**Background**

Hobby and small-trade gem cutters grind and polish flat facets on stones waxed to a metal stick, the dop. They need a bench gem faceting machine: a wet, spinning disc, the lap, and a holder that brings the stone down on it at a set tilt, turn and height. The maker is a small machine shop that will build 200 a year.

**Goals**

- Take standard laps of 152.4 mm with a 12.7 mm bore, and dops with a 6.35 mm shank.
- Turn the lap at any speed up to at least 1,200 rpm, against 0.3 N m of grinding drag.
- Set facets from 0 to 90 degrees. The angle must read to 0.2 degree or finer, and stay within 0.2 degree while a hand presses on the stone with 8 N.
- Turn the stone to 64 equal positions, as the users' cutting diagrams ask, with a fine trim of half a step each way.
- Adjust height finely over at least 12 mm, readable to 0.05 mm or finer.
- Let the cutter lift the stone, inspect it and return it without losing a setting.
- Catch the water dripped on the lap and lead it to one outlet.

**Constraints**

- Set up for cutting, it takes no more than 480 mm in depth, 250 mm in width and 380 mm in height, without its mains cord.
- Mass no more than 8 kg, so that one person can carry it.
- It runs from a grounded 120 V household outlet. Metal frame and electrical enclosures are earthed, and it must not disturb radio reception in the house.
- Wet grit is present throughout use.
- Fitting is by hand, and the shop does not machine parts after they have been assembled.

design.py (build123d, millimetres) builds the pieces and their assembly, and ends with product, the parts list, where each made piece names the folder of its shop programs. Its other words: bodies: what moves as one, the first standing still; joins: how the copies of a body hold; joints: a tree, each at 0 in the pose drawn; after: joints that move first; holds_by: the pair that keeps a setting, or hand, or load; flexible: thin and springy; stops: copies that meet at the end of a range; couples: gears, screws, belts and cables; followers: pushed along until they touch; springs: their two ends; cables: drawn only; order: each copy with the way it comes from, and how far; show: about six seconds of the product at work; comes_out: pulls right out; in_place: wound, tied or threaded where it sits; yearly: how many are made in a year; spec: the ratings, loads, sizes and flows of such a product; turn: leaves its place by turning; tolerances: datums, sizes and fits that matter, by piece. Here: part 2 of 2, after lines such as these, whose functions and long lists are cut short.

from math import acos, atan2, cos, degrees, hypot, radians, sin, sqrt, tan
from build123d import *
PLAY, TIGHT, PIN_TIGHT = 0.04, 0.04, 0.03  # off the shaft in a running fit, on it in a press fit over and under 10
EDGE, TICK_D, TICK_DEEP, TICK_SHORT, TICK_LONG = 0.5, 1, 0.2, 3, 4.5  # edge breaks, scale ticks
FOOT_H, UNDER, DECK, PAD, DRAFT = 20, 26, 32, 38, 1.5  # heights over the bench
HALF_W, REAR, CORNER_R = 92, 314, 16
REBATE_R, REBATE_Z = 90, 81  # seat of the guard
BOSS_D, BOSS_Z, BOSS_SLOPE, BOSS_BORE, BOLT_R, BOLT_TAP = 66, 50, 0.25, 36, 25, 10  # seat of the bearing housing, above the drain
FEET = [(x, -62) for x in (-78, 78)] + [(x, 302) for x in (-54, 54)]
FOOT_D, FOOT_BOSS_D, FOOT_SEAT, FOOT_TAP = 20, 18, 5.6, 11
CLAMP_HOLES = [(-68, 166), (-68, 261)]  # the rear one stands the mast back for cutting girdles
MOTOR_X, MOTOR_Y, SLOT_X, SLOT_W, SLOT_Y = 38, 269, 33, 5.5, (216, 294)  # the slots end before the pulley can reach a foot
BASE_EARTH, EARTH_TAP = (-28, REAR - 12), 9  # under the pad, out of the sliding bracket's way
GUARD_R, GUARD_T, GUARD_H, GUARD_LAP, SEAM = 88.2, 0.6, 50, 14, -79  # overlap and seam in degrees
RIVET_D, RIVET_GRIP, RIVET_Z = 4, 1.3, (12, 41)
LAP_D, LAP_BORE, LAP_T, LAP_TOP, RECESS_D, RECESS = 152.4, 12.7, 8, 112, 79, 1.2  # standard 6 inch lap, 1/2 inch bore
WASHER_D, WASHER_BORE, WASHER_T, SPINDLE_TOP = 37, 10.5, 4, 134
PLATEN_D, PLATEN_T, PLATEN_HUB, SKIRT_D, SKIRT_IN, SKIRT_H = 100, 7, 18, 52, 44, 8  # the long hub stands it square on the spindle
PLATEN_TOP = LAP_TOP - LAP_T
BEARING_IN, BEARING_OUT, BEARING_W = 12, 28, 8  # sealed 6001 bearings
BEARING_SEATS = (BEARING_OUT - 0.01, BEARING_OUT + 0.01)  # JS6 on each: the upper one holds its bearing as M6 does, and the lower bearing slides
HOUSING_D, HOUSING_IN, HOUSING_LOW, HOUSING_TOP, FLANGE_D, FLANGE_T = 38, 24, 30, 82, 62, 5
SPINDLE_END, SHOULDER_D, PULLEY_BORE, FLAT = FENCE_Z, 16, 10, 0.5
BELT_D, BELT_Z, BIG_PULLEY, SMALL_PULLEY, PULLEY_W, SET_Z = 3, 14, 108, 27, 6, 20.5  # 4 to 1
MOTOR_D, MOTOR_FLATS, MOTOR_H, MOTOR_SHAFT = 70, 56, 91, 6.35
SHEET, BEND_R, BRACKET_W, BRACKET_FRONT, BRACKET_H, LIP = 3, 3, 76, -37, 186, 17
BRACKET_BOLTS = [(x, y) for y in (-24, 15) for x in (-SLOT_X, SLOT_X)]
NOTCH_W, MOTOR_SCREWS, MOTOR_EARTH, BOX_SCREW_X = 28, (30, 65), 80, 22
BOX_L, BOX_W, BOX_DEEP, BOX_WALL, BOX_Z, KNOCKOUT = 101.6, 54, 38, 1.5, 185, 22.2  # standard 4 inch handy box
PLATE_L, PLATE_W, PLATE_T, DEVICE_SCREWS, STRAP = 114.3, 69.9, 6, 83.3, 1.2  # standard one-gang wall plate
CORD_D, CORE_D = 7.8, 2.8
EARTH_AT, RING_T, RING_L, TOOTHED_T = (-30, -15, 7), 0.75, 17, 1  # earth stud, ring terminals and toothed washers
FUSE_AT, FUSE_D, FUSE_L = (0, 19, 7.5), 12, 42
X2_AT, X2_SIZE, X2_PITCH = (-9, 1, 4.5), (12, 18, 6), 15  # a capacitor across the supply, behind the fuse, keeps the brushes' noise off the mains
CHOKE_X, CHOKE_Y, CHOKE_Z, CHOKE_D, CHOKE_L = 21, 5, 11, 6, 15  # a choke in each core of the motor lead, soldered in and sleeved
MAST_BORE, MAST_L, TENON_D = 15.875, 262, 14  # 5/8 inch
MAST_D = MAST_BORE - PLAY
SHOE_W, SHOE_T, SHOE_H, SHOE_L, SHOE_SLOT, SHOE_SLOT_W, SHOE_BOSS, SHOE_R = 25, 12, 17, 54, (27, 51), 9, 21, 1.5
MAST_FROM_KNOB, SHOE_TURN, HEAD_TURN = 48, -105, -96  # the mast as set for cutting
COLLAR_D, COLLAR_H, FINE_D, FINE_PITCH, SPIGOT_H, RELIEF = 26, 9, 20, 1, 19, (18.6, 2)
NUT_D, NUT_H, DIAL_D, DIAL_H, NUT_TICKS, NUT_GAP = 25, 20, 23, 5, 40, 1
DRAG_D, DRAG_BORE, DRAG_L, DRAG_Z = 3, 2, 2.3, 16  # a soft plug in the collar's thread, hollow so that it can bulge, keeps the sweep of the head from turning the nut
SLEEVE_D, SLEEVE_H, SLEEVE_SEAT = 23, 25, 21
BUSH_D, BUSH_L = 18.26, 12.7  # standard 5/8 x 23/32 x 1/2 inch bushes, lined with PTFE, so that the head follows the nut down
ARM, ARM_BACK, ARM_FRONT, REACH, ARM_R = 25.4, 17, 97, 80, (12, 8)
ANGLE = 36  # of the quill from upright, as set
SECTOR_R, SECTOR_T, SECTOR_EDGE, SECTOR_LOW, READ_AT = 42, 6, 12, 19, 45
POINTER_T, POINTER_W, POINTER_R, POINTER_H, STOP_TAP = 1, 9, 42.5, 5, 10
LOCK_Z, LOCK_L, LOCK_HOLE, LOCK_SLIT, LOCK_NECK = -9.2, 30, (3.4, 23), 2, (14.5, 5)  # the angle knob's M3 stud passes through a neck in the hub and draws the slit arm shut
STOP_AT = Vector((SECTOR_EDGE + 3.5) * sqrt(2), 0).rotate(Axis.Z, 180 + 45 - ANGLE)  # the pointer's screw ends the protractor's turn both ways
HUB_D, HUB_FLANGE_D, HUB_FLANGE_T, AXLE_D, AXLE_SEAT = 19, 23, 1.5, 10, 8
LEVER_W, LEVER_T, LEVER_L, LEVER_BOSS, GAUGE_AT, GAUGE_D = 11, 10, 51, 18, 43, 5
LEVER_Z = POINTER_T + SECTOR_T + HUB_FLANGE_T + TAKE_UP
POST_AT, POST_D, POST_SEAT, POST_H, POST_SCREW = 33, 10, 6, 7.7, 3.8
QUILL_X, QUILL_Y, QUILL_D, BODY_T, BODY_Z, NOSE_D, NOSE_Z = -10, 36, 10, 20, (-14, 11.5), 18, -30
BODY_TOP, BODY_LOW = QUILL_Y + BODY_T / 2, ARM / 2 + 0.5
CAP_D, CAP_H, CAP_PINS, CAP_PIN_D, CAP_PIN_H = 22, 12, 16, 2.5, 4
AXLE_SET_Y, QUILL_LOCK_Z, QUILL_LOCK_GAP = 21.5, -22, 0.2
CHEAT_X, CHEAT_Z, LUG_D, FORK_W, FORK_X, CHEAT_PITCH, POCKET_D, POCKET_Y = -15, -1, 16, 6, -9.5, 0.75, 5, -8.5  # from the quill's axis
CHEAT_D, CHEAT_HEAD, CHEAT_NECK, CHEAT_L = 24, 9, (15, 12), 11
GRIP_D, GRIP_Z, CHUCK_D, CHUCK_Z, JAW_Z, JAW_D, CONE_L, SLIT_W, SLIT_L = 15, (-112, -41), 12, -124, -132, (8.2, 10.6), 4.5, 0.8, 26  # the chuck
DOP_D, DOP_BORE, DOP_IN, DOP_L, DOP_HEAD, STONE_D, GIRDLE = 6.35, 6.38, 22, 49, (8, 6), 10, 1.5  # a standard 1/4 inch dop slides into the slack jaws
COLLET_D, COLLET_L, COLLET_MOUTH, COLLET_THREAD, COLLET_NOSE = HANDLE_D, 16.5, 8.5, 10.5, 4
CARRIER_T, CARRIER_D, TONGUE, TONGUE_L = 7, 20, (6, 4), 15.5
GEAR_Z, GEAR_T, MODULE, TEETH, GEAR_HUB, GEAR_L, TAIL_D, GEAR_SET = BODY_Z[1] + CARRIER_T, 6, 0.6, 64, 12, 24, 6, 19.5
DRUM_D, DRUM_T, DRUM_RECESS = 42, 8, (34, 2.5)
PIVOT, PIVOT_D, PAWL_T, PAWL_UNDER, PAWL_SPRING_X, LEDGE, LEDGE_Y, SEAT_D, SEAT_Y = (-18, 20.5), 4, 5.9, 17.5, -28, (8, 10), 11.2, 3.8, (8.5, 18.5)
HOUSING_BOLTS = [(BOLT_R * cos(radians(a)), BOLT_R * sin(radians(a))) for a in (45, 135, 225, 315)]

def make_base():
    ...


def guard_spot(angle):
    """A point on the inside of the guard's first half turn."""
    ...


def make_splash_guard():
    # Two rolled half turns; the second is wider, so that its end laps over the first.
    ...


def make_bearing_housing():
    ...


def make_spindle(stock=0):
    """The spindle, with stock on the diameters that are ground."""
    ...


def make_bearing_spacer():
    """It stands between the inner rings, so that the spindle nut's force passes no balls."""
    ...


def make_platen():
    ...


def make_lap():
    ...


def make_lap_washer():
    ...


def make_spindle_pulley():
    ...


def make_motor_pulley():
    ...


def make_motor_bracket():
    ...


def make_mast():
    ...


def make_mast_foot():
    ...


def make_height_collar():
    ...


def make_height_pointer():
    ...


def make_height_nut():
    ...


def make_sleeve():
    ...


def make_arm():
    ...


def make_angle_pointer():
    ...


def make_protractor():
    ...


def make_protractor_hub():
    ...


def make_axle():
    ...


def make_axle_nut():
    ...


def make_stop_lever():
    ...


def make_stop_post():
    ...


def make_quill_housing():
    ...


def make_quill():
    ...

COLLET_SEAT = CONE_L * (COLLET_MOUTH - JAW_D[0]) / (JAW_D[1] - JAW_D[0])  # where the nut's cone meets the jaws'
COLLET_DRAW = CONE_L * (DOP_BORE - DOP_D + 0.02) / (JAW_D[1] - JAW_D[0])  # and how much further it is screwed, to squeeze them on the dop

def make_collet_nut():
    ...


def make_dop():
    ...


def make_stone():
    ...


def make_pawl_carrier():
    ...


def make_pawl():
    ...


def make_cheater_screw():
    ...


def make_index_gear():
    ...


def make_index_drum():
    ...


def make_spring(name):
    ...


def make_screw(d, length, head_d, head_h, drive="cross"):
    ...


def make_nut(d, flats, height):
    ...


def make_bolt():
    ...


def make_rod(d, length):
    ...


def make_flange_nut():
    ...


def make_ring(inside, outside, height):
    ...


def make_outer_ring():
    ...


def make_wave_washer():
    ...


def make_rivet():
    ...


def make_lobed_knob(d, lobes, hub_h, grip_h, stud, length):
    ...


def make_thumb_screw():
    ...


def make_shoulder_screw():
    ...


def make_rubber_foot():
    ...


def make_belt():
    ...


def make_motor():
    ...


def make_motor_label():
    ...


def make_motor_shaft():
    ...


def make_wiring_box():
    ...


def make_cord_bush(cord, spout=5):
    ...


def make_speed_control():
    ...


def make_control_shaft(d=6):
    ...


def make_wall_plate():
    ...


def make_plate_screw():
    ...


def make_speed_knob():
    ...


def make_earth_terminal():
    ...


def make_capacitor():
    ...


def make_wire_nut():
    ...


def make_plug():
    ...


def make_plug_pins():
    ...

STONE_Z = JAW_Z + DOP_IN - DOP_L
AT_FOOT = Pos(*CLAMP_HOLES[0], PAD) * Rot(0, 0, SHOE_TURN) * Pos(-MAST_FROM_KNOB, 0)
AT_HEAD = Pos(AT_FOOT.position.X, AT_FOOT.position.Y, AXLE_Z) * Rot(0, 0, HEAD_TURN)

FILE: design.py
AT_COLLAR = AT_HEAD * Pos(0, 0, -ARM / 2 - NUT_H - NUT_GAP)
AT_BACK = AT_HEAD * Pos(REACH, -ARM / 2) * Rot(90, 0, 0)
AT_LEVER = AT_BACK * Pos(0, 0, LEVER_Z) * Rot(0, 0, 90 + ANGLE)
AT_POST = AT_LEVER * Pos(POST_AT, 0) * Rot(0, 0, -90 - ANGLE)
AT_STOP = AT_POST * Pos(0, 0, -POST_SCREW)
AT_HOUSING = AT_HEAD * Pos(REACH, 0) * Rot(0, -ANGLE, 0)

AT_QUILL = AT_HOUSING * Pos(QUILL_X, QUILL_Y)
AT_GEAR = AT_QUILL * Pos(0, 0, GEAR_Z) * Rot(0, 0, 180 / TEETH)
AT_GUARD = Pos(0, 0, REBATE_Z) * Rot(0, 0, SEAM)
AT_BRACKET = Pos(MOTOR_X, MOTOR_Y, DECK)
AT_BOX = Pos(MOTOR_X, MOTOR_Y + MOTOR_FLATS / 2, BOX_Z) * Rot(90, 0, 0)
AT_PLATE = AT_BOX * Pos(0, 0, BOX_DEEP)
AT_PLUG = Pos(-60, 441, 18) * Rot(0, 0, 40) * Rot(90, 0, 0)
TO_X, TO_Y, TO_MINUS_X, TO_MINUS_Y, DOWN = Rot(0, 90, 0), Rot(-90, 0, 0), Rot(0, -90, 0), Rot(90, 0, 0), Rot(180, 0, 0)
STOP_TIP = POST_AT * sin(radians(ANGLE)) - SECTOR_EDGE
EARTH_SEATS = [AT_BOX * Pos(*EARTH_AT[:2], -SHEET) * DOWN * Rot(0, 0, 90),  # bracket
               AT_BRACKET * Pos(0, MOTOR_FLATS / 2 + SHEET, SHEET + MOTOR_EARTH) * TO_Y * Rot(0, 0, -90),  # motor
               Pos(*BASE_EARTH, UNDER) * DOWN * Rot(0, 0, -45)]
MOTOR_SEATS = [AT_BRACKET * Pos(0, MOTOR_FLATS / 2 + SHEET, SHEET + z) * TO_Y for z in MOTOR_SCREWS]
RINGS = [AT_BOX * Pos(EARTH_AT), *[seat * Pos(0, 0, TOOTHED_T) for seat in EARTH_SEATS]]

if __name__ == "__main__":
    m4x8, m4x10, m4x16, m4_nut = *[make_screw(4, length, 8, 3.1) for length in (8, 10, 16)], make_flange_nut()
    lock_knob, rubber_foot = make_lobed_knob(14, 6, 1, 6, 4, 12), make_rubber_foot()
    bearings = [Pos(0, 0, HOUSING_LOW), Pos(0, 0, HOUSING_TOP - BEARING_W)]
    assembly = Compound(children=[
        Location() * make_base(),  # Base-1
        *[Pos(x, y) * rubber_foot for x, y in FEET],  # Rubber foot
        *[Pos(x, y, FOOT_H - FOOT_SEAT) * DOWN * make_screw(5, 25, 9.5, 3.7) for x, y in FEET[:2]],  # Front foot screw
        *[Pos(x, y, FOOT_H - FOOT_SEAT) * DOWN * make_screw(5, 12, 9.5, 3.7) for x, y in FEET[2:]],  # Rear foot screw
        Location() * make_bearing_housing(),  # Bearing housing-1
        *[Pos(x, y, BOSS_Z + FLANGE_T) * make_screw(5, 12, 8.5, 5, "hex") for x, y in HOUSING_BOLTS],  # Housing screw
        *[place * make_outer_ring() for place in bearings],  # Bearing outer ring
        *[place * make_ring(BEARING_IN, 17.1, BEARING_W) for place in bearings],  # Bearing inner ring
        Pos(0, 0, HOUSING_LOW + BEARING_W) * make_bearing_spacer(),  # Bearing spacer-1
        Pos(0, 0, HOUSING_LOW + BEARING_W) * make_wave_washer(),  # Wave washer-1
        Location() * make_spindle(),  # Spindle-1
        Pos(0, 0, PLATEN_TOP) * make_platen(),  # Platen-1
        Pos(0, 0, PLATEN_TOP) * make_lap(),  # Lap-1
        Pos(0, 0, LAP_TOP - RECESS) * make_lap_washer(),  # Lap washer-1
        Pos(0, 0, LAP_TOP - RECESS + WASHER_T) * Rot(0, 0, 20) * make_nut(10, 16, 8.4),  # Lap nut-1
        Location() * make_spindle_pulley(),  # Spindle pulley-1
        Pos(0, 0, BELT_Z - PULLEY_W / 2) * DOWN * make_nut(8, 13, 4),  # Spindle nut-1
        Pos(PULLEY_BORE / 2 - FLAT + 6, 0, SET_Z) * TO_X * make_screw(4, 6, 0, 0, "hex"),  # Pulley set screw-1
        Pos(MOTOR_X + MOTOR_SHAFT / 2 - FLAT + 6, MOTOR_Y, SET_Z) * TO_X * make_screw(4, 6, 0, 0, "hex"),  # Pulley set screw-2
        Pos(MOTOR_X, MOTOR_Y) * make_motor_pulley(),  # Motor pulley-1
        Location() * make_belt(),  # Belt-1
        AT_GUARD * make_splash_guard(),  # Splash guard-1
        *[AT_GUARD * Rot(0, 0, GUARD_LAP / 2) * Pos(GUARD_R + RIVET_GRIP - 0.06, 0, z) * TO_X * make_rivet() for z in RIVET_Z],  # Rivet
        AT_BRACKET * make_motor_bracket(),  # Motor bracket-1
        *[AT_BRACKET * Pos(x, y, SHEET) * make_screw(4, 16, 8, 2.4, "slot") for x, y in BRACKET_BOLTS[:2]],  # Bracket screw
        *[AT_BRACKET * Pos(x, y, SHEET) * make_bolt() for x, y in BRACKET_BOLTS[2:]],  # Bracket bolt
        *[AT_BRACKET * Pos(x, y, UNDER - DECK) * DOWN * m4_nut for x, y in BRACKET_BOLTS],  # Bracket nut
        AT_BRACKET * Pos(0, 0, SHEET) * make_motor(),  # Motor-1
        AT_BRACKET * Pos(0, -MOTOR_FLATS / 2, 68) * TO_MINUS_Y * make_motor_label(),  # Motor rating plate-1
        Pos(MOTOR_X, MOTOR_Y) * make_motor_shaft(),  # Motor shaft-1
        *[seat * Pos(0, 0, TOOTHED_T) * m4x10 for seat in MOTOR_SEATS],  # Motor screw
        AT_BOX * make_wiring_box(),  # Wiring box-1
        *[AT_BOX * Pos(x, 0, BOX_WALL) * m4x10 for x in (-BOX_SCREW_X, BOX_SCREW_X)],  # Box screw
        *[AT_BOX * Pos(x, 0, -SHEET) * DOWN * m4_nut for x in (-BOX_SCREW_X, BOX_SCREW_X)],  # Box nut
        *[place * make_earth_terminal() for place in RINGS],  # Earth terminal
        *[seat * make_ring(4.3, 8, TOOTHED_T) for seat in EARTH_SEATS + MOTOR_SEATS],  # Toothed washer
        RINGS[0] * Pos(0, 0, RING_T) * m4x16,  # Earth stud-1
        RINGS[1] * Pos(0, 0, RING_T) * make_nut(4, 7, 3.2),  # Earth nut-1
        RINGS[2] * Pos(0, 0, RING_T) * m4x10,  # Motor earth screw-1
        RINGS[3] * Pos(0, 0, RING_T) * m4x8,  # Base earth screw-1
        AT_BOX * Pos(FUSE_AT) * TO_X * make_rod(FUSE_D, FUSE_L),  # Fuse holder-1
        AT_BOX * Pos(X2_AT) * make_capacitor(),  # Suppression capacitor-1
        *[AT_BOX * Pos(CHOKE_X, side * CHOKE_Y, CHOKE_Z) * TO_X * make_rod(CHOKE_D, CHOKE_L) for side in (1, -1)],  # Suppression choke
        AT_BOX * Pos(-BOX_L / 2, 0, BOX_DEEP / 2) * TO_MINUS_X * make_cord_bush(CORD_D),  # Cord bush-1
        AT_BOX * Pos(BOX_L / 2, 0, BOX_DEEP / 2) * TO_X * make_cord_bush(2 * CORE_D, 14),  # Lead bush-1
        AT_BOX * Pos(12, -14, 8) * TO_X * make_wire_nut(),  # Neutral connector-1
        AT_PLATE * make_speed_control(),  # Speed control-1
        AT_PLATE * make_control_shaft(),  # Control shaft-1
        AT_PLATE * make_wall_plate(),  # Wall plate-1
        *[AT_PLATE * Pos(side * DEVICE_SCREWS / 2, 0, PLATE_T) * make_plate_screw() for side in (-1, 1)],  # Plate screw
        AT_PLATE * make_speed_knob(),  # Speed knob-1
        AT_PLUG * make_plug(),  # Plug-1
        AT_PLUG * make_plug_pins(),  # Plug pins-1
        AT_FOOT * make_mast_foot(),  # Mast foot-1
        AT_FOOT * Pos(0, 0, SHOE_H) * make_mast(),  # Mast-1
        Pos(*CLAMP_HOLES[0], PAD + SHOE_T) * make_ring(8.4, 24, 2),  # Clamp washer-1
        Pos(*CLAMP_HOLES[0], PAD + SHOE_T + 2) * make_lobed_knob(36, 8, 12, 10, 8, 25),  # Clamp knob-1
        AT_COLLAR * make_height_collar(),  # Height collar-1
        AT_COLLAR * Pos(0, -MAST_D / 2 - 12, -COLLAR_H / 2) * TO_MINUS_Y * lock_knob,  # Lock knob-1
        AT_COLLAR * Pos(0, 0, -COLLAR_H / 2) * make_height_pointer(),  # Height pointer-1
        AT_COLLAR * Pos((MAST_D + FINE_D) / 4 - DRAG_L / 2, 0, DRAG_Z) * TO_X * make_ring(DRAG_BORE, DRAG_D, DRAG_L),  # Drag plug-1
        AT_COLLAR * Pos(0, 0, NUT_GAP) * make_height_nut(),  # Height nut-1
        AT_HEAD * make_arm(),  # Arm-1
        AT_HEAD * Pos(0, 0, ARM / 2) * make_sleeve(),  # Sleeve-1
        *[AT_HEAD * Pos(0, 0, z) * make_ring(MAST_BORE, BUSH_D, BUSH_L) for z in (-ARM / 2, ARM / 2 + SLEEVE_H - BUSH_L)],  # Sleeve bush

        AT_HEAD * Pos(ARM_FRONT, 0, LOCK_Z) * TO_X * make_lobed_knob(14, 6, 4, 6, 3, LOCK_L),  # Angle knob-1
        AT_BACK * Rot(0, 0, READ_AT) * make_angle_pointer(),  # Angle pointer-1
        AT_BACK * Pos(STOP_AT.X, STOP_AT.Y, POINTER_T) * make_screw(4, 8, 7, 4, "hex"),  # Pointer screw-1
        AT_BACK * Pos(0, 0, POINTER_T) * make_protractor(),  # Protractor-1
        AT_BACK * Pos(0, 0, POINTER_T) * make_protractor_hub(),  # Protractor hub-1
        AT_HOUSING * TO_Y * make_axle(),  # Axle-1
        AT_HOUSING * Pos(0, BODY_TOP) * TO_Y * Rot(0, 0, 90) * make_axle_nut(),  # Axle nut-1
        AT_HOUSING * Pos(AXLE_SEAT / 2 - FLAT + 10, AXLE_SET_Y) * TO_X * m4x10,  # Axle screw-1
        AT_LEVER * make_stop_lever(),  # Stop lever-1
        AT_LEVER * Pos(GAUGE_AT - 1.5 + 12, 0, LEVER_T / 2) * TO_X * lock_knob,  # Lock knob-2
        AT_POST * make_stop_post(),  # Stop post-1
        AT_STOP * Pos(STOP_TIP - 20, 0) * TO_MINUS_X * make_screw(3, 20, 5.5, 3, "hex"),  # Stop screw-1
        AT_STOP * Pos(-POST_D / 2, 0) * TO_MINUS_X * Rot(0, 0, 30) * make_nut(3, 5.5, 2.4),  # Stop nut-1
        AT_HOUSING * make_quill_housing(),  # Quill housing-1
        AT_QUILL * Pos(QUILL_D / 2 + QUILL_LOCK_GAP + 6, 0, QUILL_LOCK_Z) * TO_X * make_thumb_screw(),  # Quill screw-1
        AT_GEAR * Pos(0, 0, -GEAR_Z) * make_quill(),  # Quill-1
        AT_QUILL * Pos(0, 0, GRIP_Z[1]) * make_spring("Quill spring"),  # Quill spring-1
        AT_QUILL * Pos(0, 0, JAW_Z + COLLET_SEAT + COLLET_DRAW) * make_collet_nut(),  # Collet nut-1
        AT_QUILL * Pos(0, 0, STONE_Z) * make_dop(),  # Dop-1
        AT_QUILL * Pos(0, 0, STONE_Z) * make_stone(),  # Stone-1
        AT_QUILL * Pos(0, 0, BODY_Z[1]) * make_pawl_carrier(),  # Pawl carrier-1
        AT_QUILL * Pos(0, 0, GEAR_Z) * make_pawl(),  # Pawl-1
        AT_QUILL * Pos(*PIVOT, GEAR_Z) * make_shoulder_screw(),  # Pawl pivot-1
        AT_QUILL * Pos(PAWL_SPRING_X, SEAT_Y[0], GEAR_Z + PAWL_T / 2) * TO_Y * make_spring("Pawl spring"),  # Pawl spring-1
        AT_QUILL * Pos(CHEAT_X, TONGUE[1] / 2, CHEAT_Z) * TO_Y * make_cheater_screw(),  # Cheater screw-1
        AT_QUILL * Pos(CHEAT_X, POCKET_Y, CHEAT_Z) * TO_Y * make_spring("Cheater spring"),  # Cheater spring-1
        AT_GEAR * make_index_gear(),  # Index gear-1
        AT_GEAR * Pos(FLAT - TAIL_D / 2 - 3, 0, GEAR_SET) * TO_MINUS_X * make_screw(3, 3, 0, 0, "hex"),  # Gear set screw-1
        AT_QUILL * Pos(0, 0, GEAR_Z + GEAR_T + EDGE) * make_index_drum(),  # Index drum-1
    ])


def point(place, *xyz):
    return list((place * Pos(*(xyz or (0, 0, 0)))).position)


def way(place, *xyz):
    return list(Vector(point(place, *xyz)) - place.position)


def thread(d, pitch, start, end, male=False):
    return {"male": male, "d": d, "pitch": pitch, "from": list(start), "to": list(end)}


def made(name, material, finish, *threads):
    return {name: {"folder": name.lower().replace(" ", "_"), "material": material, "finish": finish, **({"threads": list(threads)} if threads else {})}}


def unit(name, material, finish, grams, *threads):
    return {"bought": name, "material": material, "finish": finish, "grams": grams, **({"threads": list(threads)} if threads else {})}


def press_seat(d, z, size="js7"):
    """The limits that keep a press fit tight, on the size as drawn."""
    return {"features": [{"at": [0, d / 2, z], "size": size}]}


def copies(name, count):
    return [f"{name}-{k + 1}" for k in range(count)]


def put(names, place, *xyz, travel=40):
    return {"put": [names] if isinstance(names, str) else names, "from": way(place, *xyz), "travel": travel}


def wire(d, finish, *points):
    return {"d": d, "finish": finish, "through": [["frame", list(at), list(heading)] for at, heading in points]}


def in_box(at, heading):
    return point(AT_BOX, *at), way(AT_BOX, *heading)


def in_ring(k, heading):
    """A wire's end in an earth terminal: it leaves with +1 and arrives with -1."""
    return point(RINGS[k], RING_L, 0, 1.65), way(RINGS[k], heading, 0, 0)


def at_capacitor(side):
    """Where a lead leaves the capacitor: +1 is the live one, -1 the neutral."""
    return in_box(Vector(X2_AT) + (X2_SIZE[0] / 2, side * X2_PITCH / 2), (1, 0, 0))


def at_choke(side, end):
    """An end of the live (+1) or neutral (-1) choke: -1 is toward the supply, +1 toward the motor."""
    return in_box((CHOKE_X + end * CHOKE_L / 2, side * CHOKE_Y, CHOKE_Z), (1, 0, 0))


def screwed(name, on, place, axis, pitch, turns, **more):
    """The joint of a screw or nut that is a body of the same name, and backs out along the axis."""
    return {"name": name, "type": "screw", "on": on, "moves": name, "at": point(place), "axis": way(place, *axis), "pitch": pitch, "range": [360 * n for n in turns], **more}


def motor_lead(side):
    """One core of the twin lead, from the box's bush down to the motor."""
    dz = side * CORE_D / 2
    route = [((44, 278, BOX_Z), (1, 0, 0)), ((65, 278, BOX_Z), (1, 0, 0)), ((72, 272, 168), (0, -0.4, -1)), ((50, 250, 120), (-0.3, -0.2, -1)), ((30, 232, 75), (-0.7, -0.5, -0.8)),
             ((-4, 210, 48), (0, -1, -0.6)), ((12, 208, 44), (1, 0.6, 0)), ((44, 250, 52), (0.3, 1, 0.2)), ((MOTOR_D / 2, MOTOR_Y, 56), (-1, 0, 0))]
    return [((MOTOR_X + x, y + (dz if k in (3, 4) else 0), z + (0 if k in (3, 4) else dz)), heading) for k, ((x, y, z), heading) in enumerate(route)]


ALU, BRASS, STAINLESS = "aluminium 6061-T6", "brass C360", "stainless steel 303"
MOTOR = "sewing machine motor, brushed, 120 V 90 W 6000 rpm, with thermal cut-out, shaft 6.35"
CONTROL = "rotary motor speed control with off switch, triac, wall box type, 120 V 5 A"
PLUG = "GFCI plug NEMA 5-15P, 120 V 15 A, trip 5 mA, with test and reset buttons, on SJT 18/3 cord"
ROOM, CORD_END = Location(), (-42, 0, BOX_DEEP / 2)
LIFTED, RAISED = {"tilt": 60}, {"collar lock": 180, "head.slide": 50, "coarse height": 50}
STOP_TURNS = (20 - STOP_TIP - POST_D / 2 - 2.4) / 0.5  # the free thread between the stop screw's head and its nut
MAST_TRAVEL = [PAD + SHOE_H + COLLAR_H - AT_COLLAR.position.Z, PAD + SHOE_H + MAST_L + COLLAR_H - AT_COLLAR.position.Z]

product = {
    "name": "Gem faceting machine",
    "yearly": 200,
    "pieces": {
        **made("Base", "aluminium A356", "#a5a294 paint"),
        **made("Splash guard", "steel DC01", "zinc steel"),
        **made("Bearing housing", ALU, "aluminium"),
        **made("Spindle", STAINLESS, "stainless steel"),
        **made("Bearing spacer", ALU, "aluminium"),
        **made("Platen", ALU, "aluminium"),
        **made("Lap", "phenolic laminate", "#7a1c30 plastic"),  # the cutter charges it with diamond paste
        **made("Lap washer", STAINLESS, "stainless steel"),
        **made("Spindle pulley", ALU, "aluminium"),
        **made("Motor pulley", ALU, "aluminium"),
        **made("Motor bracket", "mild steel S235", "black paint"),
        **made("Mast", STAINLESS, "stainless steel"),
        **made("Mast foot", BRASS, "brass"),
        **made("Height collar", STAINLESS, "stainless steel", thread(FINE_D, FINE_PITCH, (0, 0, 0), (0, 0, SPIGOT_H), True)),
        **made("Height pointer", "stainless steel 304", "stainless steel"),
        **made("Height nut", BRASS, "nickel", thread(FINE_D, FINE_PITCH, (0, 0, 0), (0, 0, NUT_H))),
        **made("Sleeve", BRASS, "blackened steel"),  # blackened brass
        **made("Arm", ALU, "aluminium"),
        **made("Angle pointer", "stainless steel 304", "stainless steel"),
        **made("Protractor", ALU, "aluminium"),
        **made("Protractor hub", BRASS, "brass"),
        **made("Axle", STAINLESS, "stainless steel", thread(AXLE_SEAT, 1.25, (0, 0, BODY_TOP - 2), (0, 0, BODY_TOP + CAP_H), True)),
        **made("Axle nut", STAINLESS, "blackened steel", thread(AXLE_SEAT, 1.25, (0, 0, 0), (0, 0, CAP_H))),
        **made("Stop lever", BRASS, "brass"),
        **made("Stop post", STAINLESS, "blackened steel", thread(3, 0.5, (-POST_D / 2, 0, -POST_SCREW), (POST_D / 2, 0, -POST_SCREW))),
        **made("Quill housing", "phosphor bronze", "bronze", thread(6, CHEAT_PITCH, (QUILL_X + CHEAT_X, QUILL_Y + FORK_W / 2, CHEAT_Z), (QUILL_X + CHEAT_X, BODY_TOP, CHEAT_Z))),
        **made("Quill", BRASS, "brass", thread(CHUCK_D, 1, (0, 0, CHUCK_Z), (0, 0, GRIP_Z[0] - 2), True)),
        **made("Collet nut", BRASS, "brass", thread(CHUCK_D, 1, (0, 0, COLLET_L - COLLET_THREAD), (0, 0, COLLET_L))),
        **made("Dop", BRASS, "brass"),
        **made("Pawl carrier", ALU, "aluminium"),
        **made("Pawl", "phosphor bronze", "bronze"),
        **made("Cheater screw", ALU, "black anodised aluminium", thread(6, CHEAT_PITCH, (0, 0, 0), (0, 0, CHEAT_L - 1.5), True)),
        **made("Index gear", STAINLESS, "blackened steel"),
        **made("Index drum", ALU, "aluminium"),
        **made("Quill spring", "stainless steel 304", "stainless steel"),
        **made("Pawl spring", "stainless steel 304", "stainless steel"),
        **made("Cheater spring", "stainless steel 304", "stainless steel"),
        **{name: {"bought": size} for name, size in {
            "Front foot screw": "ISO7045 M5x25", "Rear foot screw": "ISO7045 M5x12",
            "Bearing outer ring": "BEARING 6001", "Bearing inner ring": "BEARING 6001",  # the 2RS type, with rubber seals
            "Spindle nut": "ISO4035 M8", "Pulley set screw": "ISO4026 M4x6", "Bracket bolt": "ISO4017 M4x16",
            "Motor screw": "ISO7045 M4x10", "Box screw": "ISO7045 M4x10", "Earth stud": "ISO7045 M4x16", "Earth nut": "ISO4032 M4",
            "Motor earth screw": "ISO7045 M4x10", "Base earth screw": "ISO7045 M4x8", "Gear set screw": "ISO4026 M3x3"}.items()},
        **{name: {"bought": size, "material": "stainless steel 304", "finish": "stainless steel"} for name, size in {
            "Housing screw": "ISO4762 M5x12", "Rivet": "RIVET 4x1.3", "Pointer screw": "ISO4762 M4x8", "Stop screw": "ISO4762 M3x20", "Stop nut": "ISO4032 M3"}.items()},
        **{name: unit("serrated flange nut M4, class 8, zinc plated", "steel", "zinc steel", 1.5, thread(4, 0.7, (0, 0, 0), (0, 0, 4.6))) for name in ("Bracket nut", "Box nut")},
        **{name: {"bought": size, "material": "brass", "finish": "brass"} for name, size in {"Axle screw": "ISO7045 M4x10", "Lap nut": "ISO4032 M10"}.items()},
        "Rubber foot": unit("tapered bumper 20 x 20 with steel washer, for an M5 screw", "rubber", "black rubber", 6),
        "Bracket screw": unit("slotted pan head screw ISO 1580, M4 x 16, zinc plated", "steel", "zinc steel", 2, thread(4, 0.7, (0, 0, 0), (0, 0, -16), True)),
        "Wave washer": {**unit("wave spring washer for bearing 6001, 27.6 x 23 x 0.3, 40 N", "spring steel", "bright steel", 0.4), "flexible": True},
        "Sleeve bush": unit("wrapped composite bush 5/8 x 23/32 x 1/2 inch", "bronze strip with PTFE lining", "bronze", 6),
        "Belt": unit("round drive belt 3 mm, endless, 720 long", "TPU", "black rubber", 6),
        "Motor": unit(MOTOR, "steel", "#a8633c paint", 900, *[thread(4, 0.7, (0, MOTOR_FLATS / 2, z), (0, MOTOR_FLATS / 2 - 8, z)) for z in (*MOTOR_SCREWS, MOTOR_EARTH)]),
        "Motor rating plate": unit(MOTOR, "aluminium", "#3a3036 paint", 2),
        "Motor shaft": unit(MOTOR, "steel", "steel", 12),
        "Wiring box": unit("steel handy box 4 x 2-1/8 x 1-1/2 inch", "steel", "#34343a paint", 190, thread(4, 0.7, (*EARTH_AT[:2], 0), EARTH_AT),
                           *[thread(3.5, 0.8, (x, 0, BOX_DEEP - 3), (x, 0, BOX_DEEP)) for x in (-DEVICE_SCREWS / 2, DEVICE_SCREWS / 2)]),
        "Cord bush": unit("strain relief bushing for 1/2 inch knockout, round cord 7.8", "pa6", "black plastic", 4),
        "Lead bush": unit("strain relief bushing for 1/2 inch knockout, twin cord 5.6", "pa6", "black plastic", 4),
        "Earth terminal": unit("insulated crimp ring M4, 0.5-1.5 mm2", "copper", "tin", 0.6),
        "Toothed washer": unit("toothed lock washer DIN 6798 A, M4", "steel", "zinc steel", 0.2),
        "Fuse holder": unit("in-line fuse holder 5 x 20, 250 V, with slow fuse 1 A", "pa6", "black plastic", 6),
        "Suppression capacitor": unit("class X2 film capacitor 0.1 uF 275 V AC, 18 x 12 x 6, with insulated leads", "PBT-GF30 V0", "yellow plastic", 2),
        "Suppression choke": unit("ferrite rod choke 10 uH 2 A 250 V, axial, sleeved, 6 x 15", "copper", "black plastic", 2),
        "Drag plug": unit("polyurethane tube 3 x 2, 95 Shore A, 2.3 long", "TPU", "black rubber", 0.01),
        "Neutral connector": unit("twist-on wire connector 300 V, 3 x 18 AWG", "pp", "orange plastic", 1),
        "Speed control": unit(CONTROL, "bakelite", "black plastic", 70),
        "Control shaft": unit(CONTROL, "pa6", "white plastic", 1),
        "Speed knob": unit("push-on dimmer knob 38, ivory, shaft 6 mm D", "abs", "#e6d6b8 plastic", 9),
        "Wall plate": unit("one-gang wall plate for a rotary control, ivory", "melamine", "#d9c884 plastic", 25),
        "Plate screw": unit("wall plate screw 6-32 x 1/2, slotted", "brass", "brass", 1, thread(3.5, 0.8, (0, 0, -1.75), (0, 0, -12.7), True)),
        "Plug": unit(PLUG, "PBT-GF30 V0", "black plastic", 100),
        "Plug pins": unit(PLUG, "brass", "nickel", 7),
        "Clamp washer": unit("large washer ISO7093 M8, 24 x 2", "stainless steel 304", "stainless steel", 6),
        "Clamp knob": unit("lobed knob 36, M8x25 stud", "bakelite", "#77746e plastic", 32, thread(8, 1.25, (0, 0, 0), (0, 0, -25), True)),
        "Lock knob": unit("lobed thumb knob 14, M4x12 stud with brass tip", "pa6", "black plastic", 3, thread(4, 0.7, (0, 0, 0), (0, 0, -12), True)),
        "Angle knob": unit("lobed thumb knob 14, M3x30 stainless stud with steel collar", "pa6", "black plastic", 4, thread(3, 0.5, (0, 0, 0), (0, 0, -LOCK_L), True)),
        "Quill screw": unit("knurled thumb screw M3 x 6, low, head 12 x 2.5, with locking patch", "brass", "brass", 3, thread(3, 0.5, (0, 0, 0), (0, 0, -6), True)),
        "Pawl pivot": unit("shoulder screw 4 x 6, M3, with locking patch", "stainless steel 303", "stainless steel", 2, thread(3, 0.5, (0, 0, 0), (0, 0, -7), True)),
        "Stone": unit("quartz preform 10, the workpiece, waxed to the dop", "glass", "#8a4fc0 clear", 0.5),
    },
    "bodies": {
        "frame": ["Base-1"],
        "rotor": ["Motor shaft-1", "Motor pulley-1", "Pulley set screw-2"],
        "spindle": ["Spindle-1", "Platen-1", "Lap-1", "Lap washer-1", "Lap nut-1", "Spindle pulley-1", "Pulley set screw-1", "Spindle nut-1", "Bearing spacer-1", *copies("Bearing inner ring", 2)],
        "speed knob": ["Control shaft-1", "Speed knob-1"],
        "clamp": ["Clamp knob-1"],
        "mast": ["Mast foot-1", "Mast-1"],
        "collar": ["Height collar-1", "Height pointer-1", "Drag plug-1"],
        "collar lock": ["Lock knob-1"],
        "fine height": ["Height nut-1"],
        "arm": ["Arm-1", "Sleeve-1", *copies("Sleeve bush", 2), "Angle pointer-1", "Pointer screw-1"],
        "angle lock": ["Angle knob-1"],
        "protractor": ["Protractor-1", "Protractor hub-1"],
        "housing": ["Quill housing-1", "Axle-1", "Axle nut-1", "Axle screw-1", "Stop lever-1", "Stop post-1", "Quill spring-1"],
        "gauge lock": ["Lock knob-2"],
        "stop": ["Stop screw-1"],
        "stop nut": ["Stop nut-1"],
        "quill lock": ["Quill screw-1"],
        "cheater": ["Cheater screw-1"],
        "carrier": ["Pawl carrier-1", "Pawl pivot-1"],
        "pawl": ["Pawl-1"],
        "quill": ["Quill-1", "Index gear-1", "Index drum-1", "Gear set screw-1"],
        "chuck": ["Collet nut-1"],
        "dop": ["Dop-1", "Stone-1"],
    },
    "joins": [
        ["Bearing outer ring-2", "Bearing housing-1", "press"], ["Platen-1", "Spindle-1", "press"],
        *[[bush, "Sleeve-1", "press"] for bush in copies("Sleeve bush", 2)],
        ["Splash guard-1", "Base-1", "rests"],  # it lifts off for cutting girdles
        ["Cord bush-1", "Wiring box-1", "snap"], ["Lead bush-1", "Wiring box-1", "snap"],
        ["Speed knob-1", "Control shaft-1", "press"],  # a spring clip in the knob grips the D shaft
        ["Mast-1", "Mast foot-1", "press"], ["Height pointer-1", "Height collar-1", "solder"], ["Drag plug-1", "Height collar-1", "press"], ["Sleeve-1", "Arm-1", "press"],
        ["Protractor hub-1", "Protractor-1", "press"], ["Axle-1", "Stop lever-1", "press"], ["Stop post-1", "Stop lever-1", "press"],
        ["Index drum-1", "Index gear-1", "press"],
        ["Stone-1", "Dop-1", "glue"],  # dop wax
    ],
    "tolerances": {
        "Platen": press_seat(LAP_BORE, -PLATEN_HUB / 2, "JS7"), "Mast": press_seat(TENON_D + TIGHT, -SHOE_H / 2), "Sleeve": press_seat(SLEEVE_SEAT + TIGHT, -ARM / 2),
        "Protractor hub": press_seat(HUB_D + TIGHT, SECTOR_T / 2, [-0.005, 0.015]), "Axle": press_seat(AXLE_SEAT + PIN_TIGHT, -ARM / 2 - LEVER_Z - LEVER_T / 2),
        "Stop post": press_seat(POST_SEAT + PIN_TIGHT, LEVER_T / 2), "Index gear": press_seat(GEAR_HUB + TIGHT, GEAR_T + DRUM_T / 2),
        "Bearing housing": {"features": [{"at": [0, d / 2, z], "size": "JS6"} for d, z in zip(BEARING_SEATS, (HOUSING_TOP - BEARING_W / 2, HOUSING_LOW + BEARING_W / 2))]},
    },
    "joints": [
        {"name": "motor", "type": "hinge", "on": "frame", "moves": "rotor", "at": [MOTOR_X, MOTOR_Y, DECK], "axis": [0, 0, 1]},
        {"name": "lap", "type": "hinge", "on": "frame", "moves": "spindle", "at": [0, 0, HOUSING_TOP], "axis": [0, 0, 1]},
        {"name": "speed", "type": "hinge", "on": "frame", "moves": "speed knob", "at": point(AT_PLATE), "axis": [0, 1, 0], "range": [0, 300]},
        screwed("clamp", "frame", Pos(*CLAMP_HOLES[0], PAD), (0, 0, 1), 1.25, (0, 9), comes_out=True),

        {"name": "reach", "type": "turn-slide", "on": "frame", "moves": "mast", "at": [*CLAMP_HOLES[0], PAD], "axis": way(AT_FOOT, -1, 0, 0), "about": [0, 0, 1],
         "range": {"slide": [end - MAST_FROM_KNOB for end in SHOE_SLOT], "turn": [-180, 180]}, "after": {"clamp": 180, **LIFTED, **RAISED}, "holds_by": ["Clamp washer-1", "Mast foot-1"]},

        screwed("collar lock", "collar", AT_COLLAR * Pos(0, 0, -COLLAR_H / 2), (0, -1, 0), 0.7, (0, 8), comes_out=True),
        {"name": "coarse height", "type": "slide", "on": "mast", "moves": "collar", "at": point(AT_COLLAR), "axis": [0, 0, 1], "range": MAST_TRAVEL, "comes_out": True,
         "after": {"collar lock": 180, **LIFTED, "head.turn": -90}, "holds_by": ["Lock knob-1", "Mast-1"]},  # slack, it also turns on the mast
        screwed("fine height", "collar", AT_COLLAR, (0, 0, 1), FINE_PITCH, (-NUT_GAP, 18.5), comes_out=True, after=LIFTED, holds_by=["Drag plug-1", "Height nut-1"]),
        {"name": "head", "type": "turn-slide", "on": "mast", "moves": "arm", "at": point(AT_HEAD), "axis": [0, 0, 1], "range": {"slide": MAST_TRAVEL, "turn": [-180, 180]},
         "comes_out": True, "after": {**LIFTED, **RAISED}},
        screwed("angle lock", "arm", AT_HEAD * Pos(0, 0, LOCK_Z), (1, 0, 0), 0.5, (0, LOCK_L / 0.5), comes_out=True),
        {"name": "angle", "type": "hinge", "on": "arm", "moves": "protractor", "at": point(AT_BACK), "axis": way(AT_BACK, 0, 0, 1), "range": [-ANGLE, 90 - ANGLE],
         "after": {"angle lock": 180, **RAISED}, "holds_by": ["Arm-1", "Protractor hub-1"]},
        {"name": "tilt", "type": "hinge", "on": "protractor", "moves": "housing", "at": point(AT_BACK), "axis": way(AT_BACK, 0, 0, 1), "range": [0, 170], "holds_by": "hand"},
        screwed("stop", "housing", AT_STOP, (-1, 0, 0), 0.5, (-STOP_TURNS, 41), comes_out=True, after={**LIFTED, "stop nut": 360 * STOP_TURNS}, holds_by=["Stop nut-1", "Stop post-1"]),
        screwed("stop nut", "stop", AT_STOP, (-1, 0, 0), 0.5, (0, STOP_TURNS)),
        screwed("gauge lock", "housing", AT_LEVER * Pos(0, 0, LEVER_T / 2), (1, 0, 0), 0.7, (0, 14), comes_out=True),  # run home: the gauge holder is an extra
        screwed("quill lock", "housing", AT_QUILL * Pos(0, 0, QUILL_LOCK_Z), (1, 0, 0), 0.5, (-QUILL_LOCK_GAP / 0.5, 8), comes_out=True),
        screwed("cheater", "housing", AT_QUILL * Pos(CHEAT_X, 0, CHEAT_Z), (0, 1, 0), CHEAT_PITCH, (-1.05, 11), comes_out=True),
        {"name": "trim", "type": "hinge", "on": "housing", "moves": "carrier", "at": point(AT_QUILL, 0, 0, GEAR_Z), "axis": way(AT_QUILL, 0, 0, -1), "range": [-3.2, 3.2]},
        {"name": "pawl", "type": "hinge", "on": "carrier", "moves": "pawl", "at": point(AT_QUILL, *PIVOT, GEAR_Z), "axis": way(AT_QUILL, 0, 0, 1), "range": [0, 6]},
        {"name": "index", "type": "hinge", "on": "carrier", "moves": "quill", "at": point(AT_QUILL, 0, 0, GEAR_Z), "axis": way(AT_QUILL, 0, 0, 1), "after": {"pawl": 6}, "holds_by": ["Pawl-1", "Index gear-1"]},
        screwed("chuck", "quill", AT_QUILL * Pos(0, 0, CHUCK_Z), (0, 0, -1), 1, (0, 9.5), comes_out=True),
        {"name": "dop", "type": "turn-slide", "on": "quill", "moves": "dop", "at": point(AT_QUILL, 0, 0, JAW_Z), "axis": way(AT_QUILL, 0, 0, -1), "comes_out": True,
         "range": {"slide": [DOP_IN - SLIT_L + EDGE, DOP_IN + 1], "turn": [-180, 180]}, "after": {**LIFTED, "chuck": 180}, "holds_by": ["Quill-1", "Dop-1"]},
    ],
    "stops": [{"joint": "tilt", "at": 0, "between": ["Stop screw-1", "Protractor-1"]},
              {"joint": "angle", "at": -ANGLE, "between": ["Protractor-1", "Pointer screw-1"]},
              {"joint": "angle", "at": 90 - ANGLE, "between": ["Protractor-1", "Pointer screw-1"]}],
    "couples": [{"follows": "lap", "drive": "motor", "between": ["Spindle pulley-1", "Motor pulley-1"], "belt": "Belt-1"}],
    "followers": [{"joint": "head.slide", "between": ["Arm-1", "Height nut-1"], "toward": -1},
                  {"joint": "trim", "between": ["Pawl carrier-1", "Cheater screw-1"], "toward": 1}],
    "springs": [{"copy": "Pawl spring-1", "from": ["carrier", point(AT_QUILL, PAWL_SPRING_X, SEAT_Y[0], GEAR_Z + PAWL_T / 2)], "to": ["pawl", point(AT_QUILL, PAWL_SPRING_X, SEAT_Y[1], GEAR_Z + PAWL_T / 2)]},
                {"copy": "Cheater spring-1", "from": ["housing", point(AT_QUILL, CHEAT_X, POCKET_Y, CHEAT_Z)], "to": ["carrier", point(AT_QUILL, CHEAT_X, -TONGUE[1] / 2, CHEAT_Z)]}],
    "cables": [
        wire(CORD_D, "black rubber", (point(AT_PLUG, 0, 0, 80), way(AT_PLUG, 0, 0, 1)), ((75, 368, 8), (1, 0, 0.1)), ((136, 385, 58), (0.1, 0.2, 1)), ((70, 372, 125), (-1, 0, 0.1)),
             ((-70, 410, 60), (-1, -0.2, -0.8)), ((-210, 365, 4), (-1, -0.6, 0)), ((-232, 305, 4), (0.4, -1, 0)), ((-190, 290, 6), (1, 0.4, 0.1)),
             ((-135, 325, 24), (1, 0.3, 0.2)), ((-88, 335, 42), (0, 0.3, 1)), ((-165, 325, 105), (-0.3, -0.5, 1)),
             ((-85, 280, 175), (1, -0.1, 0.3)), in_box((-62, 0, BOX_DEEP / 2), (1, 0, 0)), in_box(CORD_END, (1, 0, 0))),
        wire(2, "black rubber", in_box(CORD_END, (1, 0.3, -0.5)), in_box((-24, 5, 11), (1, 0, -0.1)), in_box((-3, 4, 9.5), (1, 0, -0.1)), in_box((24, 8, 5), (1, 0.3, 0)), in_box((FUSE_L / 2, *FUSE_AT[1:]), (-1, 0, 0))),  # live
        wire(2, "black rubber", in_box((-FUSE_L / 2, *FUSE_AT[1:]), (-1, 0, 0)), in_box((-24, 10, 8), (1, -0.3, 0)), in_box((-15, 10, 16), (0, 0, 1))),  # fuse to switch
        wire(2, "white plastic", in_box(CORD_END, (1, -0.3, -0.5)), in_box((-24, -5, 11), (1, 0, -0.2)), in_box((18, -14, 8), (1, 0, 0))),  # neutral
        wire(2, "green plastic", in_box(CORD_END, (1, 0, -0.5)), in_box((-24, -8, 14), (1, 0, -0.2)), in_box((-6, -9, 10), (1, -1, 0)), in_ring(0, -1)),  # earth
        wire(2, "green plastic", in_ring(1, 1), in_ring(2, -1)),
        wire(2, "green plastic", in_ring(2, 1), ((MOTOR_X + 18, REAR - 10, 135), (0.3, 0, -1)), ((MOTOR_X + 18, REAR + 2, 55), (-0.2, 0.1, -1)),
             ((MOTOR_X - 18, REAR + 6, UNDER), (-1, 0, -0.1)), in_ring(3, -1)),
        wire(1.6, "black rubber", at_capacitor(1), in_box((1, 9, 9), (0, 0, 1)), in_box((-7, 9.5, 12.5), (-1, 0, 0)), in_box((-15, 10, 16), (0, 0, 1))),  # capacitor to fused live
        wire(1.6, "white plastic", at_capacitor(-1), in_box((9, -14, 6.5), (1, 0, 0.1)), in_box((18, -14, 8), (1, 0, 0))),  # capacitor to neutral
        wire(2, "black rubber", in_box((15, 10, 16), (0, 0, -1)), in_box((10, 10, 12), (-1, 0, 0)), in_box((6, 7, 12), (0, -1, 0)), at_choke(1, -1)),  # triac to choke
        wire(2, "white plastic", in_box((18, -14, 8), (-1, 0, 0)), in_box((10, -13.5, 9.5), (-1, 0, 0.2)), in_box((5, -8, 12), (0, 1, 0)), at_choke(-1, -1)),  # neutral to choke
        *[wire(CORE_D, "black rubber", at_choke(side, 1), *motor_lead(side)) for side in (1, -1)],
    ],
    "order": [
        {"put": ["Base-1"]},
        put(copies("Rubber foot", 4), ROOM, 0, 0, -1), put(copies("Front foot screw", 2) + copies("Rear foot screw", 2), ROOM, 0, 0, -1),
        {"group": "cartridge", "steps": [{"put": ["Bearing housing-1"]}, put(["Bearing outer ring-2", "Bearing inner ring-2"], ROOM, 0, 0, 1)]},
        put("@cartridge", ROOM, 0, 0, 1, travel=90), put(copies("Housing screw", 4), ROOM, 0, 0, 1, travel=70),
        {"group": "spindle", "steps": [{"put": ["Spindle-1"]}, put("Platen-1", ROOM, 0, 0, 1, travel=60)]},  # pressed on the bare spindle, which stands on its shoulder
        put("@spindle", ROOM, 0, 0, 1, travel=90), put("Bearing spacer-1", ROOM, 0, 0, -1, travel=75), put("Wave washer-1", ROOM, 0, 0, -1),
        put(["Bearing outer ring-1", "Bearing inner ring-1"], ROOM, 0, 0, -1), put("Spindle pulley-1", ROOM, 0, 0, -1), put("Spindle nut-1", ROOM, 0, 0, -1),
        {"put": ["Pulley set screw-1"], "path": [[52, 0, 0], [0, 0, -30]]},  # the spindle nut, set screws and the motor's screws go in with threadlocker
        put("Motor bracket-1", ROOM, 0, 0, 1), put(copies("Bracket screw", 2) + copies("Bracket bolt", 2), ROOM, 0, 0, 1),
        put(copies("Bracket nut", 4), ROOM, 0, 0, -1),  # the bracket slides in its slots to tension the belt, and is then fast
        put(["Motor-1", "Motor shaft-1", "Motor rating plate-1"], ROOM, 0, 0, 1, travel=200), put(copies("Toothed washer", 5)[3:], ROOM, 0, 1, 0),
        put(copies("Motor screw", 2), ROOM, 0, 1, 0),  # their toothed washers lock them, and make the grip one diameter
        put("Motor pulley-1", ROOM, 0, 0, -1), {"put": ["Pulley set screw-2"], "path": [[18, 0, 0], [0, 0, -30]]},
        {"put": ["Belt-1"], "in_place": "wound"},  # stretched over the rims
        put("Wiring box-1", AT_BOX, 0, 0, 1), put(copies("Box screw", 2), AT_BOX, 0, 0, 1, travel=50), put(copies("Box nut", 2), AT_BOX, 0, 0, -1),
        put("Cord bush-1", AT_BOX, -1, 0, 0), put("Lead bush-1", AT_BOX, 1, 0, 0), put(["Plug-1", "Plug pins-1"], AT_PLUG, 0, 0, -1),
        put("Earth terminal-1", AT_BOX, 0, 0, 1), put("Earth stud-1", AT_BOX, 0, 0, 1, travel=50),
        *[put(name, RINGS[k], 0, 0, 1) for k, last in enumerate(("Earth nut-1", "Motor earth screw-1", "Base earth screw-1"), 1) for name in (f"Toothed washer-{k}", f"Earth terminal-{k + 1}", last)],
        put(["Fuse holder-1", "Neutral connector-1", "Suppression capacitor-1", *copies("Suppression choke", 2)], AT_BOX, 0, 0, 1),  # all hang on their wires
        put(["Speed control-1", "Control shaft-1"], AT_BOX, 0, 0, 1), put("Wall plate-1", AT_BOX, 0, 0, 1), put(copies("Plate screw", 2), AT_BOX, 0, 0, 1), put("Speed knob-1", AT_BOX, 0, 0, 1),
        {"group": "guard", "steps": [{"put": ["Splash guard-1"]}, put(copies("Rivet", 2), AT_GUARD, *guard_spot(GUARD_LAP / 2).normalized())]},
        put("@guard", ROOM, 0, 0, 1, travel=60), put("Lap-1", ROOM, 0, 0, 1), put("Lap washer-1", ROOM, 0, 0, 1), put("Lap nut-1", ROOM, 0, 0, 1),
        {"group": "mast", "steps": [{"put": ["Mast foot-1"]}, put("Mast-1", ROOM, 0, 0, 1)]},
        put("@mast", ROOM, 0, 0, 1), put("Clamp washer-1", ROOM, 0, 0, 1), put("Clamp knob-1", ROOM, 0, 0, 1),
        {"group": "height stop", "steps": [{"put": ["Height collar-1"]}, put("Height pointer-1", AT_COLLAR, 0, 1, 0), put("Drag plug-1", AT_COLLAR, 1, 0, 0),
                                           put("Height nut-1", ROOM, 0, 0, 1)]},
        put("@height stop", ROOM, 0, 0, 1, travel=140), put("Lock knob-1", AT_COLLAR, 0, -1, 0),
        {"group": "protractor", "steps": [{"put": ["Protractor-1"]}, put("Protractor hub-1", AT_BACK, 0, 0, 1)]},
        {"group": "lever", "steps": [{"put": ["Stop lever-1"]}, put("Stop post-1", AT_BACK, 0, 0, -1), put("Axle-1", AT_BACK, 0, 0, -1), put("Lock knob-2", AT_LEVER, 1, 0, 0),
                                     put("Stop nut-1", AT_POST, -1, 0, 0), put("Stop screw-1", AT_POST, -1, 0, 0)]},
        {"group": "gear", "steps": [{"put": ["Index gear-1"]}, put("Index drum-1", AT_QUILL, 0, 0, 1)]},
        {"group": "quill", "steps": [
            {"put": ["Quill housing-1"]},
            put("Cheater spring-1", AT_QUILL, 0, 1, 0), put("Pawl carrier-1", AT_QUILL, 0, 0, 1), put("Cheater screw-1", AT_QUILL, 0, 1, 0),
            put("Quill spring-1", AT_QUILL, 0, 0, -1), put("Quill-1", AT_QUILL, 0, 0, -1, travel=90), put("@gear", AT_QUILL, 0, 0, 1), put("Gear set screw-1", AT_GEAR, -1, 0, 0),
            put("Pawl spring-1", AT_QUILL, 0, 1, 0), put("Pawl-1", AT_QUILL, 0, 1, 0), put("Pawl pivot-1", AT_QUILL, 0, 0, 1), put("Quill screw-1", AT_QUILL, 1, 0, 0),
            put("Collet nut-1", AT_QUILL, 0, 0, -1), put("Dop-1", AT_QUILL, 0, 0, -1), put("Stone-1", AT_QUILL, 0, 0, -1)]},
        {"group": "head", "steps": [
            {"put": ["Arm-1"]},
            put("Sleeve-1", ROOM, 0, 0, 1), put("Sleeve bush-1", ROOM, 0, 0, -1), put("Sleeve bush-2", ROOM, 0, 0, 1),
            put("Angle pointer-1", AT_BACK, 0, 0, 1), put("Pointer screw-1", AT_BACK, 0, 0, 1), put("@protractor", AT_BACK, 0, 0, 1),
            put("Angle knob-1", AT_HEAD, 1, 0, 0), put("@lever", AT_BACK, 0, 0, 1, travel=85), put("@quill", AT_BACK, 0, 0, -1, travel=55),
            put("Axle nut-1", AT_BACK, 0, 0, -1), put("Axle screw-1", AT_HOUSING, 1, 0, 0)]},
        put("@head", ROOM, 0, 0, 1, travel=110),
    ],
    "show": [
        {"move": {"speed": 180}, "seconds": 0.6},
        {"move": {"motor": 2880, "head.turn": 14}, "seconds": 1.2, "steady": True},
        {"move": {"motor": 4800, "head.turn": 0}, "seconds": 0.8, "steady": True},
        {"move": {"motor": 6960, "tilt": 90}, "seconds": 0.9, "steady": True},
        {"move": {"motor": 7680, "pawl": 6}, "seconds": 0.3, "steady": True},
        {"move": {"motor": 8880, "index": 45}, "seconds": 0.5, "steady": True},
        {"move": {"motor": 9600, "pawl": 0}, "seconds": 0.3, "steady": True},
        {"move": {"motor": 11760, "tilt": 0}, "seconds": 0.9, "steady": True},
        {"move": {"motor": 13680, "head.turn": 14}, "seconds": 0.8, "steady": True},
    ],
    "spec": {"volts": 120, "watts": 90, "loads": [{"joint": "tilt", "newton_metres": 1.5}, {"joint": "lap", "newton_metres": 0.35}]},
}
